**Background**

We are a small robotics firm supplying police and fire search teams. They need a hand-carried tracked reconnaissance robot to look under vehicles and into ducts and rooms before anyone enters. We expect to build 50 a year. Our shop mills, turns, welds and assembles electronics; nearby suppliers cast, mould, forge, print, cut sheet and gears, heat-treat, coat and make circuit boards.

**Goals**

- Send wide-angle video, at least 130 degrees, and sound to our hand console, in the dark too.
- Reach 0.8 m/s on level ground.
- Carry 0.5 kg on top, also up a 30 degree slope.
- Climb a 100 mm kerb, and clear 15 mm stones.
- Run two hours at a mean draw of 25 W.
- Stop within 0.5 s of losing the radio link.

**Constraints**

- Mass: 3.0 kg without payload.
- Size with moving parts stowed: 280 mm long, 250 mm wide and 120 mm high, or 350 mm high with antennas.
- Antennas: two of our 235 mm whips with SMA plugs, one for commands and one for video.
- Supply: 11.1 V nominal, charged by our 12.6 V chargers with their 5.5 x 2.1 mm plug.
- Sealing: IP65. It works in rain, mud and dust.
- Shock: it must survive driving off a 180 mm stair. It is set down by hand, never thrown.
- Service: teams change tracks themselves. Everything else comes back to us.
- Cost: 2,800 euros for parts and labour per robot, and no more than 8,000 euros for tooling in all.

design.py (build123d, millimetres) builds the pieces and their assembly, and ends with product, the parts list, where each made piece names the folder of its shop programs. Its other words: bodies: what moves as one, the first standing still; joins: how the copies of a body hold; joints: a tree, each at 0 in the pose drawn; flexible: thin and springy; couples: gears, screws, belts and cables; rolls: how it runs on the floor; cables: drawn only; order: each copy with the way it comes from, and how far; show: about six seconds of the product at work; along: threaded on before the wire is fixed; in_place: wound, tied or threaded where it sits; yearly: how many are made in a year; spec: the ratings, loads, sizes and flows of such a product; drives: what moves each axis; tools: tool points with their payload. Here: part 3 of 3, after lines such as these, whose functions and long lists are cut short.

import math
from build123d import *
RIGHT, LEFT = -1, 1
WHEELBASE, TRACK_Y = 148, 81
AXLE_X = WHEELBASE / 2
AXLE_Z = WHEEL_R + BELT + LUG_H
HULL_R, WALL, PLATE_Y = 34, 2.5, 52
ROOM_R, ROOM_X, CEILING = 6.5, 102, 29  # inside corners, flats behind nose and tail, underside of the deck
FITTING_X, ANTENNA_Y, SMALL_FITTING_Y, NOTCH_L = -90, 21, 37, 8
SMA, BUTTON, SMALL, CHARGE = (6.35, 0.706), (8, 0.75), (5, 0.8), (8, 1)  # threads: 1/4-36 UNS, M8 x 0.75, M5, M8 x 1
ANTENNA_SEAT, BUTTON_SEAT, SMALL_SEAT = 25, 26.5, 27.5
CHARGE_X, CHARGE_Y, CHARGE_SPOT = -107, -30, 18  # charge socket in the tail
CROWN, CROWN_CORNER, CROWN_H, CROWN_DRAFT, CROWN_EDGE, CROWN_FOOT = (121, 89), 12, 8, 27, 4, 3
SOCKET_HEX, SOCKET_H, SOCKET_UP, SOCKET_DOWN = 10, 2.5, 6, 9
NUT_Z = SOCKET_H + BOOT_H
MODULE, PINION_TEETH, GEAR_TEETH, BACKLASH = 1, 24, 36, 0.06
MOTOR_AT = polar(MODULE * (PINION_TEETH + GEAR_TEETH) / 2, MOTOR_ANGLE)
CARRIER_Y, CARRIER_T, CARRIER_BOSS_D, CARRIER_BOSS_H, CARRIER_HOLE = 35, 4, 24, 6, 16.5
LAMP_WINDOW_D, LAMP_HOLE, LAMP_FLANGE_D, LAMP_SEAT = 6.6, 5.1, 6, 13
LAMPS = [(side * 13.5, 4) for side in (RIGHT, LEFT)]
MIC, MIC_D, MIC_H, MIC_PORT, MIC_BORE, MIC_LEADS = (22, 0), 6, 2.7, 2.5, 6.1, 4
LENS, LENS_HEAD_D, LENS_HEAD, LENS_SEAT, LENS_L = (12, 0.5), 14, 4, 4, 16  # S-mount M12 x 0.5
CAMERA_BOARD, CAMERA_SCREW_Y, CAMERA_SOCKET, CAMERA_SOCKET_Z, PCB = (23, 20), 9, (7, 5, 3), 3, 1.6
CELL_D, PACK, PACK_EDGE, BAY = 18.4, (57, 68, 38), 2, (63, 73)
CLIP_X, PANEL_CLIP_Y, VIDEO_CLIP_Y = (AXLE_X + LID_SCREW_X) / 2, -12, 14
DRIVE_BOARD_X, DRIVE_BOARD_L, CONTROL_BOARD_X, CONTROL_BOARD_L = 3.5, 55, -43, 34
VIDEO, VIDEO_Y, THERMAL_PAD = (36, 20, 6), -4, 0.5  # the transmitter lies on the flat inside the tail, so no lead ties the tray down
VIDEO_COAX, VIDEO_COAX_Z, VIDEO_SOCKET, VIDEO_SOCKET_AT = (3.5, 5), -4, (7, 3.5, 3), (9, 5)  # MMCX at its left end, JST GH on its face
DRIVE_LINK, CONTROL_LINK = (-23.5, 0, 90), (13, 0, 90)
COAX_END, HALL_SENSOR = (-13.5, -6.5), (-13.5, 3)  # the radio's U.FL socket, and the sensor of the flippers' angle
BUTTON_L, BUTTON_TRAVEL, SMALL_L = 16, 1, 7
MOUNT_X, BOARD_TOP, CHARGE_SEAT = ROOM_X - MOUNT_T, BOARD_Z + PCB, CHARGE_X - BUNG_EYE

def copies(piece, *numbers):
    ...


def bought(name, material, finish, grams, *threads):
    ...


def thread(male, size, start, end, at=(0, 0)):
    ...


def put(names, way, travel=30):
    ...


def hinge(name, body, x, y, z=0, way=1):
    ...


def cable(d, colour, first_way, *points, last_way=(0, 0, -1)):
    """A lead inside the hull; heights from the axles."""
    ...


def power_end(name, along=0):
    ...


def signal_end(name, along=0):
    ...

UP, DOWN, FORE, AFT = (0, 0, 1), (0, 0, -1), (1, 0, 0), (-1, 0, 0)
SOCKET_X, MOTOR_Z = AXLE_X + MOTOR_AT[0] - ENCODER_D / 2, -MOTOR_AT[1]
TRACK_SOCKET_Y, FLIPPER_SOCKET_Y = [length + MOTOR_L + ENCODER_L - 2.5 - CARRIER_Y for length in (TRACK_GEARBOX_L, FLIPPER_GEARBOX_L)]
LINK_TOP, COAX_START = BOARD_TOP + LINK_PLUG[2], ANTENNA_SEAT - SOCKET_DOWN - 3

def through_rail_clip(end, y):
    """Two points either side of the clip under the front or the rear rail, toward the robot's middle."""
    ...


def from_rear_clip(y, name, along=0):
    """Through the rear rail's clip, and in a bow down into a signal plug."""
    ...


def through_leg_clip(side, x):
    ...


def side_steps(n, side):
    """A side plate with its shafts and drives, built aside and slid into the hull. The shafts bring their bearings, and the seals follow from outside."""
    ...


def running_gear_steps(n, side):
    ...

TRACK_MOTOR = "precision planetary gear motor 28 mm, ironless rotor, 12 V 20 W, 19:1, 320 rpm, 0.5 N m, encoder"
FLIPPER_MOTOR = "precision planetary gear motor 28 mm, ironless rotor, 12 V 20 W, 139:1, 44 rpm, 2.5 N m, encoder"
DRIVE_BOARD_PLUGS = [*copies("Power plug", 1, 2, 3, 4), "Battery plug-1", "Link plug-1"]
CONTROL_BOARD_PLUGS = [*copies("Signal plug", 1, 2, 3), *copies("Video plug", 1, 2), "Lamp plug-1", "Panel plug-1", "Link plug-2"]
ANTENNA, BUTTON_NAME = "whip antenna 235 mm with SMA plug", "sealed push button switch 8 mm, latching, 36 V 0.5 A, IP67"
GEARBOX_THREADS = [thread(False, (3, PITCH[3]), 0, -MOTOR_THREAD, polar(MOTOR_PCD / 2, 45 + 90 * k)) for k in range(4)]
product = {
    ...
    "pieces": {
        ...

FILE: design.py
        "Key": bought("parallel key DIN6885 A 3 x 3 x 10, steel C45", "steel C45", "bright steel", 0.66),
        "Track gearbox": bought(TRACK_MOTOR, "steel and zinc", "steel", 70, *GEARBOX_THREADS),
        "Track motor": bought(TRACK_MOTOR, "zinc steel", "grey zinc steel", 120),
        "Track motor shaft": bought(TRACK_MOTOR, "steel C45", "steel", 5),
        "Flipper gearbox": bought(FLIPPER_MOTOR, "steel and zinc", "steel", 86, *GEARBOX_THREADS),
        "Flipper motor": bought(FLIPPER_MOTOR, "zinc steel", "grey zinc steel", 120),
        "Flipper motor shaft": bought(FLIPPER_MOTOR, "steel C45", "steel", 5),
        # The fittings in the hull's wall are screwed in with thread sealant.
        "Antenna socket": bought("SMA bulkhead jack, 50 ohm, 1/4-36, sealed", "brass", "gold", 5,
                                 thread(True, SMA, 0, -SOCKET_DOWN), thread(True, SMA, SOCKET_H, NUT_Z + SOCKET_UP)),
        "Antenna boot": bought("rubber sealing boot for an SMA coupling, 6 x 10 x 4.5", "rubber EPDM", "black rubber", 0.2),
        "Antenna stem": bought(ANTENNA, "brass", "nickel", 12, thread(False, SMA, NUT_Z, NUT_Z + SOCKET_UP)),
        "Antenna whip": bought(ANTENNA, "TPE", "#3a3b40 plastic", 14),
        "Command antenna sleeve": bought(ANTENNA, "polyolefin", "#3aa5ee plastic", 1),
        "Video antenna sleeve": bought(ANTENNA, "polyolefin", "#6fd6a3 plastic", 1),
        "Button body": bought(BUTTON_NAME, "stainless steel 304", "stainless steel", 3, thread(True, BUTTON, 0, -10)),
        "Button cap": bought(BUTTON_NAME, "stainless steel 304", "stainless steel", 0.5),
        "Status lamp": bought("panel LED 3 mm in sealed M5 holder, with resistor, 5 V 5 mA", "brass", "nickel", 1.3, thread(True, SMALL, 0, -SMALL_L)),
        "Vent": bought("screw-in pressure vent M5 with PTFE membrane, IP67", "stainless steel 304", "stainless steel", 1.3, thread(True, SMALL, 0, -SMALL_L)),
        "Charge socket": {"bought": "JACK 5.5x2.1", "finish": "nickel"},
        "Lens": bought("S-mount lens M12 x 0.5, 2.1 mm, 150 degrees, 16 long, back focus 4", "glass and aluminium", "black plastic", 5, thread(True, LENS, -LENS_HEAD, -LENS_L)),  # focused, then locked with lacquer
        "Camera": bought("CMOS board camera 23 x 20, PAL, 5 V 0.6 W", "FR4", "green", 3),
        "Infrared lamp": bought("infrared LED 5 mm, 850 nm, 1.5 V 0.075 W", "epoxy", "clear", 0.3),
        "Microphone": bought("waterproof electret microphone 6 x 2.7 with membrane, IP67, 2 V 0.5 mA", "aluminium", "aluminium", 0.3),
        "Battery": bought("lithium-ion battery pack 3S2P 18650, 11.1 V 5 Ah, 20 A, with protection board, balancer and thermistor", "lithium-ion cells", "blue plastic", 290),
        "Video transmitter": bought("video transmitter module 1.3 GHz, 5 V 2 W, MMCX socket, with thermal pad", "aluminium", "aluminium", 10),
        "Power plug": bought("JST VH 2-way header with plug, keyed, 10 A", "PA6", "white plastic", 1.2),
        "Battery plug": bought("XT30 board header with plug, keyed, 15 A", "PA6", "yellow plastic", 2),
        "Signal plug": bought("JST PH 4-way header with plug, keyed, 2 A", "PA6", "white plastic", 0.4),
        "Video plug": bought("JST EH 4-way header with plug, keyed, 3 A", "PA6", "white plastic", 0.5),
        "Lamp plug": bought("JST ZH 4-way header with plug, keyed, 1 A", "PA6", "white plastic", 0.2),
        "Panel plug": bought("Molex PicoBlade 4-way header with plug, keyed, 1 A", "PA6", "white plastic", 0.15),
        "Link plug": bought("JST PHD 16-way header with plug, keyed, 3 A", "PA6", "white plastic", 1),
    },
    "bodies": {
        "hull": ["Hull-1"],
        **{f"{name} drive wheel": [f"{piece}-{n}" for piece in ("Drive shaft", "Key", "Gear", "Hull bearing inner ring", "Carrier bearing inner ring", "Drive hub", "Wheel", "Hub cap", "Hub screw")]
           for n, name in ((1, "right"), (2, "left"))},
        **{f"{name} idler wheel": [f"Wheel-{n + 2}", f"Idler hub-{n}", f"Circlip-{n}", *copies("Idler bearing outer ring", 2 * n - 1, 2 * n)] for n, name in ((1, "right"), (2, "left"))},
        "flipper pair": ["Flipper shaft-1", "Key-3", "Clutch hub-1", "Clutch gear-1", "Pressure plate-1", "Disc spring-1", "Clutch nut-1", "Ring magnet-1",
                         *copies("Idler bearing inner ring", 1, 2, 3, 4), *[f"{piece}-{n}" for piece in ("Friction washer", "Idler spacer", "Flipper hub", "Flipper") for n in (1, 2)],
                         *[f"{piece}-{n}" for piece in ("Hull bearing inner ring", "Hub cap", "Hub screw") for n in (3, 4)]],
        "right pinion": ["Track motor shaft-1", "Pinion-1", "Set screw-1", "Pinion bearing inner ring-1"],
        "left pinion": ["Track motor shaft-2", "Pinion-2", "Set screw-2", "Pinion bearing inner ring-2"],
        "flipper pinion": ["Flipper motor shaft-1", "Pinion-3", "Set screw-3", "Pinion bearing inner ring-3"],
        "button": ["Button cap-1"],
    },
    "joins": [
        *[[f"Dowel-{n}", "Hull-1", "press"] for n in (1, 2, 3, 4)],
        *[[f"Shaft seal-{n}", ("Left", "Right")[n % 2] + " side plate-1", "press"] for n in (1, 2, 3, 4)],
        *[[f"{bearing} inner ring-{n}", f"Drive shaft-{n}", "press"] for bearing in ("Hull bearing", "Carrier bearing") for n in (1, 2)],
        *[[f"Hull bearing inner ring-{n}", "Flipper shaft-1", "press"] for n in (3, 4)],
        *[[f"Pinion bearing outer ring-{n}", f"{name} side plate-1", "glue"] for n, name in ((1, "Right"), (2, "Left"), (3, "Left"))],
        *[[f"Idler bearing outer ring-{n}", f"Idler hub-{(n + 1) // 2}", "press"] for n in (1, 2, 3, 4)],
        *[[f"Drive hub-{n}", f"Wheel-{n}", "press"] for n in (1, 2)],
        *[[f"Idler hub-{n}", f"Wheel-{n + 2}", "press"] for n in (1, 2)],
        *[[f"Standoff-{n}", "Board tray-1", "press"] for n in range(1, 9)],  # clinched
        ["Ring magnet-1", "Flipper shaft-1", "glue"],
        ["Lid seal-1", "Lid-1", "glue"],
        ["Charge bung-1", "Charge socket-1", "press"],  # pushed in and pulled out by hand
        *[[part, "Hull-1", "glue"] for part in ("Camera window-1", "Lamp window-1", "Lamp window-2", "Video transmitter-1", *copies("Cable clip", 1, 2, 3))],
        ["Camera mount-1", "Hull-1", "glue"],  # its screws hold it; a film of sealant shuts their holes and the sound port's rim
        *[[part, "Camera mount-1", "glue"] for part in ("Infrared lamp-1", "Infrared lamp-2", "Microphone-1")],
        ["Battery pad-1", "Hull-1", "glue"],
        *[[part, "Board tray-1", "glue"] for part in ("Battery pad-2", "Cable clip-4", "Cable clip-5")],
        # Header and plug are drawn as one; only the header is soldered
        *[[plug, "Drive board-1", "solder"] for plug in DRIVE_BOARD_PLUGS],
        *[[plug, "Control board-1", "solder"] for plug in CONTROL_BOARD_PLUGS],
    ],
    "joints": [
        hinge("right track", "right drive wheel", AXLE_X, -TRACK_Y),
        hinge("left track", "left drive wheel", AXLE_X, TRACK_Y),
        hinge("flippers", "flipper pair", -AXLE_X, 0, way=-1),
        hinge("right idler", "right idler wheel", -AXLE_X, -TRACK_Y),
        hinge("left idler", "left idler wheel", -AXLE_X, TRACK_Y),
        hinge("right motor", "right pinion", AXLE_X + MOTOR_AT[0], -CARRIER_Y, -MOTOR_Z),
        hinge("left motor", "left pinion", AXLE_X + MOTOR_AT[0], CARRIER_Y, MOTOR_Z),
        hinge("flipper motor", "flipper pinion", -AXLE_X - MOTOR_AT[0], CARRIER_Y, -MOTOR_Z, way=-1),
        {"name": "power button", "type": "slide", "on": "hull", "moves": "button", "at": [FITTING_X, 0, AXLE_Z + BUTTON_SEAT], "axis": DOWN, "range": [0, BUTTON_TRAVEL]},
    ],
    "couples": [
        *[{"follows": motor_joint, "drive": joint, "ratio": -GEAR_TEETH / PINION_TEETH, "between": [f"Pinion-{n}", driven]}
          for n, motor_joint, joint, driven in ((1, "right motor", "right track", "Gear-1"), (2, "left motor", "left track", "Gear-2"), (3, "flipper motor", "flippers", "Clutch gear-1"))],
        *[{"follows": f"{name} idler", "drive": f"{name} track", "between": [f"Wheel-{n + 2}", f"Wheel-{n}"], "belt": f"Track-{n}"} for n, name in ((1, "right"), (2, "left"))],
    ],
    # Speeds at the pack's 11.1 V. The controller holds each motor to its peak by limiting its voltage against the encoder's speed. The spur stages are greased.
    # Tracks: 0.5 N m x 1.5 x 0.95 at 197 rpm, 1 m/s; a slope of 30 degrees with the payload asks 0.58 N m of each.
    # Flippers: 2.5 N m x 1.5 x 0.95 at 27 rpm; lifting the nose with the payload asks 2.9 N m. A blow over 5.5 N m slips the clutch.
    "drives": [
        *[{"joint": f"{name} track", "by": [f"Track gearbox-{n}", f"Track motor shaft-{n}"], "rated": 0.7, "peak": 2, "speed": 1180, "brake": False} for n, name in ((1, "right"), (2, "left"))],
        {"joint": "flippers", "by": ["Flipper gearbox-1", "Flipper motor shaft-1"], "rated": 3.5, "peak": 5, "speed": 160, "brake": False},
    ],
    "rolls": {"along": FORE, "wheels": [["right track", "Wheel-1"], ["left track", "Wheel-2"]]},  # the wheels run on the tracks, and these on the floor

    "tools": [{"on": "Lid-1", "at": [0, 0, AXLE_Z + HULL_R + CROWN_H], "payload_kg": 0.5}],
    # Rails:
    #   11.1 V, 11 A peak: battery, its 15 A plug, 15 A fuse and main MOSFET on the drive board. The rear button holds the MOSFET on; released, it cuts all drives.
    #     The controller reads a shunt behind it, and limits the current.
    #   12.6 V, 2 A: charge socket, through its own fuse and diode to the battery.
    #   5 V, 1 A: converter on the drive board, over the link to the control board, camera, lamps, status lamp and video transmitter.
    #   3.3 V, 0.2 A: regulator on the control board, for controller, command radio, encoders, Hall sensor, microphone and its amplifier.
    # Each motor (2 A rated, 5.6 A peak) has a MOSFET bridge (30 V, 15 A) with its gate driver and a two-core lead of 0.5 mm2; the bridges brake by shorting it, and do so 0.3 s after the link is lost.
    # Each encoder has a four-core lead to two inputs of the controller. The Hall sensor on the control board gives the flippers' angle over I2C, at switch-on and after a slip too.
    # The camera's signal passes over the control board to the video transmitter, and the microphone's is raised there by 50 dB. The lamps are switched by a MOSFET.
    # Only the battery's two cores are drawn apart; every other lead, and the link's 16 wires, is drawn as one strand
    "cables": [
        cable(2, "red", AFT, (-PACK[0] / 2, 21, -2), (-36.5, 29, 1), (-35, 39, 6), (-29, 42.5, 17), (-21.5, 36, 30.5), (-18, 26.5, 38), power_end("battery", 2.5)),
        cable(2, "black", AFT, (-PACK[0] / 2, 24, -3), (-34.5, 30.5, 1), (-32, 38.5, 6), (-26, 41.5, 17), (-18.5, 35, 30), (-15.5, 21.5, 38.2), power_end("battery", -2.5)),
        cable(1.6, "red", FORE, (CHARGE_SEAT + 13, CHARGE_Y, 0), (-86, -31, 5), (-77, -33, 12), (-63, -39, 18), (-44, -42, 21), (-27, -35, 30.5), (-19.5, -23, 37.7), power_end("charge")),
        cable(1.8, "red", AFT, (SOCKET_X, TRACK_SOCKET_Y, 3 - MOTOR_Z), (20, 40, -12), (8, 39, -11), *through_leg_clip(LEFT, 2), (6, 40, 16), (17, 35, 32), (24, 24, 38), power_end("right motor")),
        cable(1.8, "red", AFT, (SOCKET_X, -TRACK_SOCKET_Y, 3 + MOTOR_Z), (27.5, -38.5, 23), (25, -33.5, 33), (24.5, -24, 38), power_end("left motor")),
        cable(1.8, "red", FORE, (-SOCKET_X, -FLIPPER_SOCKET_Y, 3 - MOTOR_Z), (-20, -44.5, -13), (-5, -40.5, -11.5), *through_leg_clip(RIGHT, 2), (3, -40, 16), (7, -32, 31),
              (13, -14, 37), (20.5, -4, 38), power_end("flipper motor")),
        cable(1.4, "grey", AFT, (SOCKET_X, TRACK_SOCKET_Y, -3 - MOTOR_Z), (18, 40, -17), (3, 39, -13), *through_leg_clip(LEFT, -2), (-7, 42, 14), (-23, 46, 23), (-33, 37, 28),
              (-39, 32.5, 28.8), signal_end("right encoder")),
        cable(1.4, "grey", AFT, (SOCKET_X, -TRACK_SOCKET_Y, MOTOR_Z - 3), (18, -43, 13), (0, -44, 18), (-16, -39.5, 22), (-30, -32, 27.5), (-38.5, -31.5, 28.8), signal_end("left encoder")),
        cable(1.4, "grey", FORE, (-SOCKET_X, -FLIPPER_SOCKET_Y, -3 - MOTOR_Z), (-21, -42, -16), (-8, -38.5, -10), *through_leg_clip(RIGHT, -2), (-8, -42, 12), (-23, -45, 21),
              (-31, -41.5, 28.5), (-35.5, -32, 32.5), (-40.5, -26, 30), signal_end("flipper encoder")),
        cable(1.2, "white", UP, (DRIVE_BOARD_X + DRIVE_LINK[0], 0, LINK_TOP), (-25, 0, LINK_TOP + 5), (CONTROL_BOARD_X + CONTROL_LINK[0], 0, LINK_TOP)),
        cable(1.2, "black", DOWN, (FITTING_X, 0, BUTTON_SEAT - BUTTON_L), (-86, -2.5, 6), (-81, -6.5, 11), (-78.5, -9, 19), *from_rear_clip(-9.5, "panel", 2)),
        cable(1.2, "yellow", DOWN, (FITTING_X, -SMALL_FITTING_Y, SMALL_SEAT - SMALL_L), (-88, -33, 15.5), (-83, -22, 16.5), (-78.5, -15.8, 20.3), *from_rear_clip(-14.5, "panel", -2)),
        cable(1.2, "black", DOWN, (FITTING_X, -ANTENNA_Y, COAX_START), (-86, -19, 8.5), (-81.5, -15, 12), (-78.5, -12.5, 19), *through_rail_clip(-1, -12), (-62, -8.5, 19),
              (CONTROL_BOARD_X + COAX_END[0], COAX_END[1], BOARD_TOP + 1.5), last_way=FORE),
        cable(1.2, "black", DOWN, (FITTING_X, ANTENNA_Y, COAX_START), (-90.5, 23, 7), (-92.5, 29, 1), (-96.5, 27, -3.5),
              (THERMAL_PAD + VIDEO[2] / 2 - ROOM_X, VIDEO_Y + VIDEO[0] / 2 + VIDEO_COAX[1], VIDEO_COAX_Z), last_way=(0, RIGHT, 0)),
        cable(1.4, "yellow", FORE, (THERMAL_PAD + VIDEO[2] + VIDEO_SOCKET[2] - ROOM_X, *VIDEO_SOCKET_AT), (-86.5, 10.5, 7), (-82, 12.5, 13), (-79, 13.8, 19.8), *from_rear_clip(VIDEO_CLIP_Y, "video")),
        cable(1.4, "yellow", UP, (MOUNT_X - PCB - CAMERA_SOCKET[2] / 2, 0, CAMERA_SOCKET_Z + CAMERA_SOCKET[1] / 2), (78.7, 0.5, 12), (77.8, 1, 19), *through_rail_clip(1, 1), (61.5, 2.5, 24.5),
              (55, 4.5, 29.5), (45, 7, 32), (20, 7, 30), (-12, 8, 30),
              (-25, 12, 29.3), signal_end("camera", -1)),
        cable(1.2, "black", AFT, (ROOM_X - MIC_H - 2, *MIC), (90, 21, 2), (83, 16, 11), (79.5, 6.5, 18.5), *through_rail_clip(1, 3), (61.5, 5, 24.5), (55, 7, 29.5), (45, 9, 32), (20, 9, 30),
              (-12, 10, 30), (-25, 13.5, 30), signal_end("camera", 3)),
        *[cable(1.2, "white", AFT, (MOUNT_X + LAMP_SEAT - 5, y, z), (84.5, 1.03 * y, 6), (81.5, 0.9 * y, 12), (81.5, y / 4 - 2, 17.5), (79, y / 15 - 2.2, 21), *through_rail_clip(1, y / 15 - 2), (61.5, y / 15 - 3.5, 24.5), (55, y / 15 - 5.5, 29.5),
                (45, y / 15 - 8, 32), (20, y / 15 - 8, 30), (-12, y / 15 - 9, 30), (-25, y / 15 - 12.5, 29.5), signal_end("lamps", y / 6)) for y, z in LAMPS],
    ],
    "order": [
        {"put": ["Hull-1"]},
        put(["Camera window-1", "Lamp window-1", "Lamp window-2"], FORE),
        put(["Antenna socket-1", "Antenna socket-2", "Status lamp-1", "Vent-1"], UP), put(["Button body-1", "Button cap-1"], UP),
        {"group": "charge port", "steps": [{"put": ["Charge socket-1"]}, {"put": ["Charge bung-1"], "in_place": "threaded"}]},  # the strap's eye goes over the socket's thread
        put("@charge port", AFT), put(copies("Cable clip", 1, 2, 3), DOWN, 20),
        {"put": ["Video transmitter-1"], "path": [[2, 0, 0], [0, 80, 0]]},  # its antenna lead is plugged in through the open left side
        put("Battery cradle-1", UP, 70),
        {"group": "nose unit", "steps": [{"put": ["Camera mount-1"]}, put(["Lens-1", "Microphone-1"], FORE), put(copies("Infrared lamp", 1, 2), AFT),
                                         put("Camera-1", AFT), put(copies("Camera screw", 1, 2), AFT)]},
        {"put": ["@nose unit"], "path": [[-8, 0, 0], [0, -90, 0]]}, put(copies("Nose screw", 1, 2), FORE),
        *side_steps(2, LEFT), *side_steps(1, RIGHT),
        put("Port washer-1", (0, RIGHT, 0)), put("Port screw-1", (0, RIGHT, 0)),
        put("Battery pad-1", UP, 70), put("Battery-1", UP, 70),
        {"group": "tray", "steps": [{"put": ["Board tray-1"]}, put(copies("Standoff", *range(1, 9)), DOWN, 45), put("Battery pad-2", DOWN, 45),
                                    put("Cable clip-4", (0, RIGHT, 0)), put("Cable clip-5", (0, LEFT, 0))]},
        put("@tray", UP, 70), put(copies("Tray screw", 1, 2, 3, 4), UP, 70),
        {"group": "drive electronics", "steps": [{"put": ["Drive board-1"]}, put(DRIVE_BOARD_PLUGS, UP)]},
        {"group": "control electronics", "steps": [{"put": ["Control board-1"]}, put(CONTROL_BOARD_PLUGS, UP)]},
        put("@drive electronics", UP), put("@control electronics", UP), put(copies("Board screw", *range(1, 9)), UP),
        *running_gear_steps(1, RIGHT), *running_gear_steps(2, LEFT),
        {"group": "lid", "steps": [{"put": ["Lid-1"]}, put("Lid seal-1", DOWN)]}, put("@lid", UP), put(copies("Lid screw", *range(1, 7)), UP),
        put(copies("Antenna boot", 1, 2), UP), put(["Antenna stem-1", "Antenna whip-1", "Command antenna sleeve-1"], UP), put(["Antenna stem-2", "Antenna whip-2", "Video antenna sleeve-1"], UP),
    ],
    "show": [
        {"move": {"roll": 300}, "seconds": 1.5},
        {"light": True, "move": {"flippers": 185}, "seconds": 1.5},
        {"move": {"roll": 550}, "seconds": 1.5},
        {"move": {"flippers": 0}, "seconds": 1.5},
    ],
    "spec": {"size": [252, 220, 312], "grams": 3000, "volts": 11.1, "watts": 25, "run_hours": 2, "ip": 65,
             "loads": [{"joint": "flippers", "newton_metres": 5}, {"joint": "right track", "newton_metres": 2}, {"joint": "left track", "newton_metres": 2}]},
}
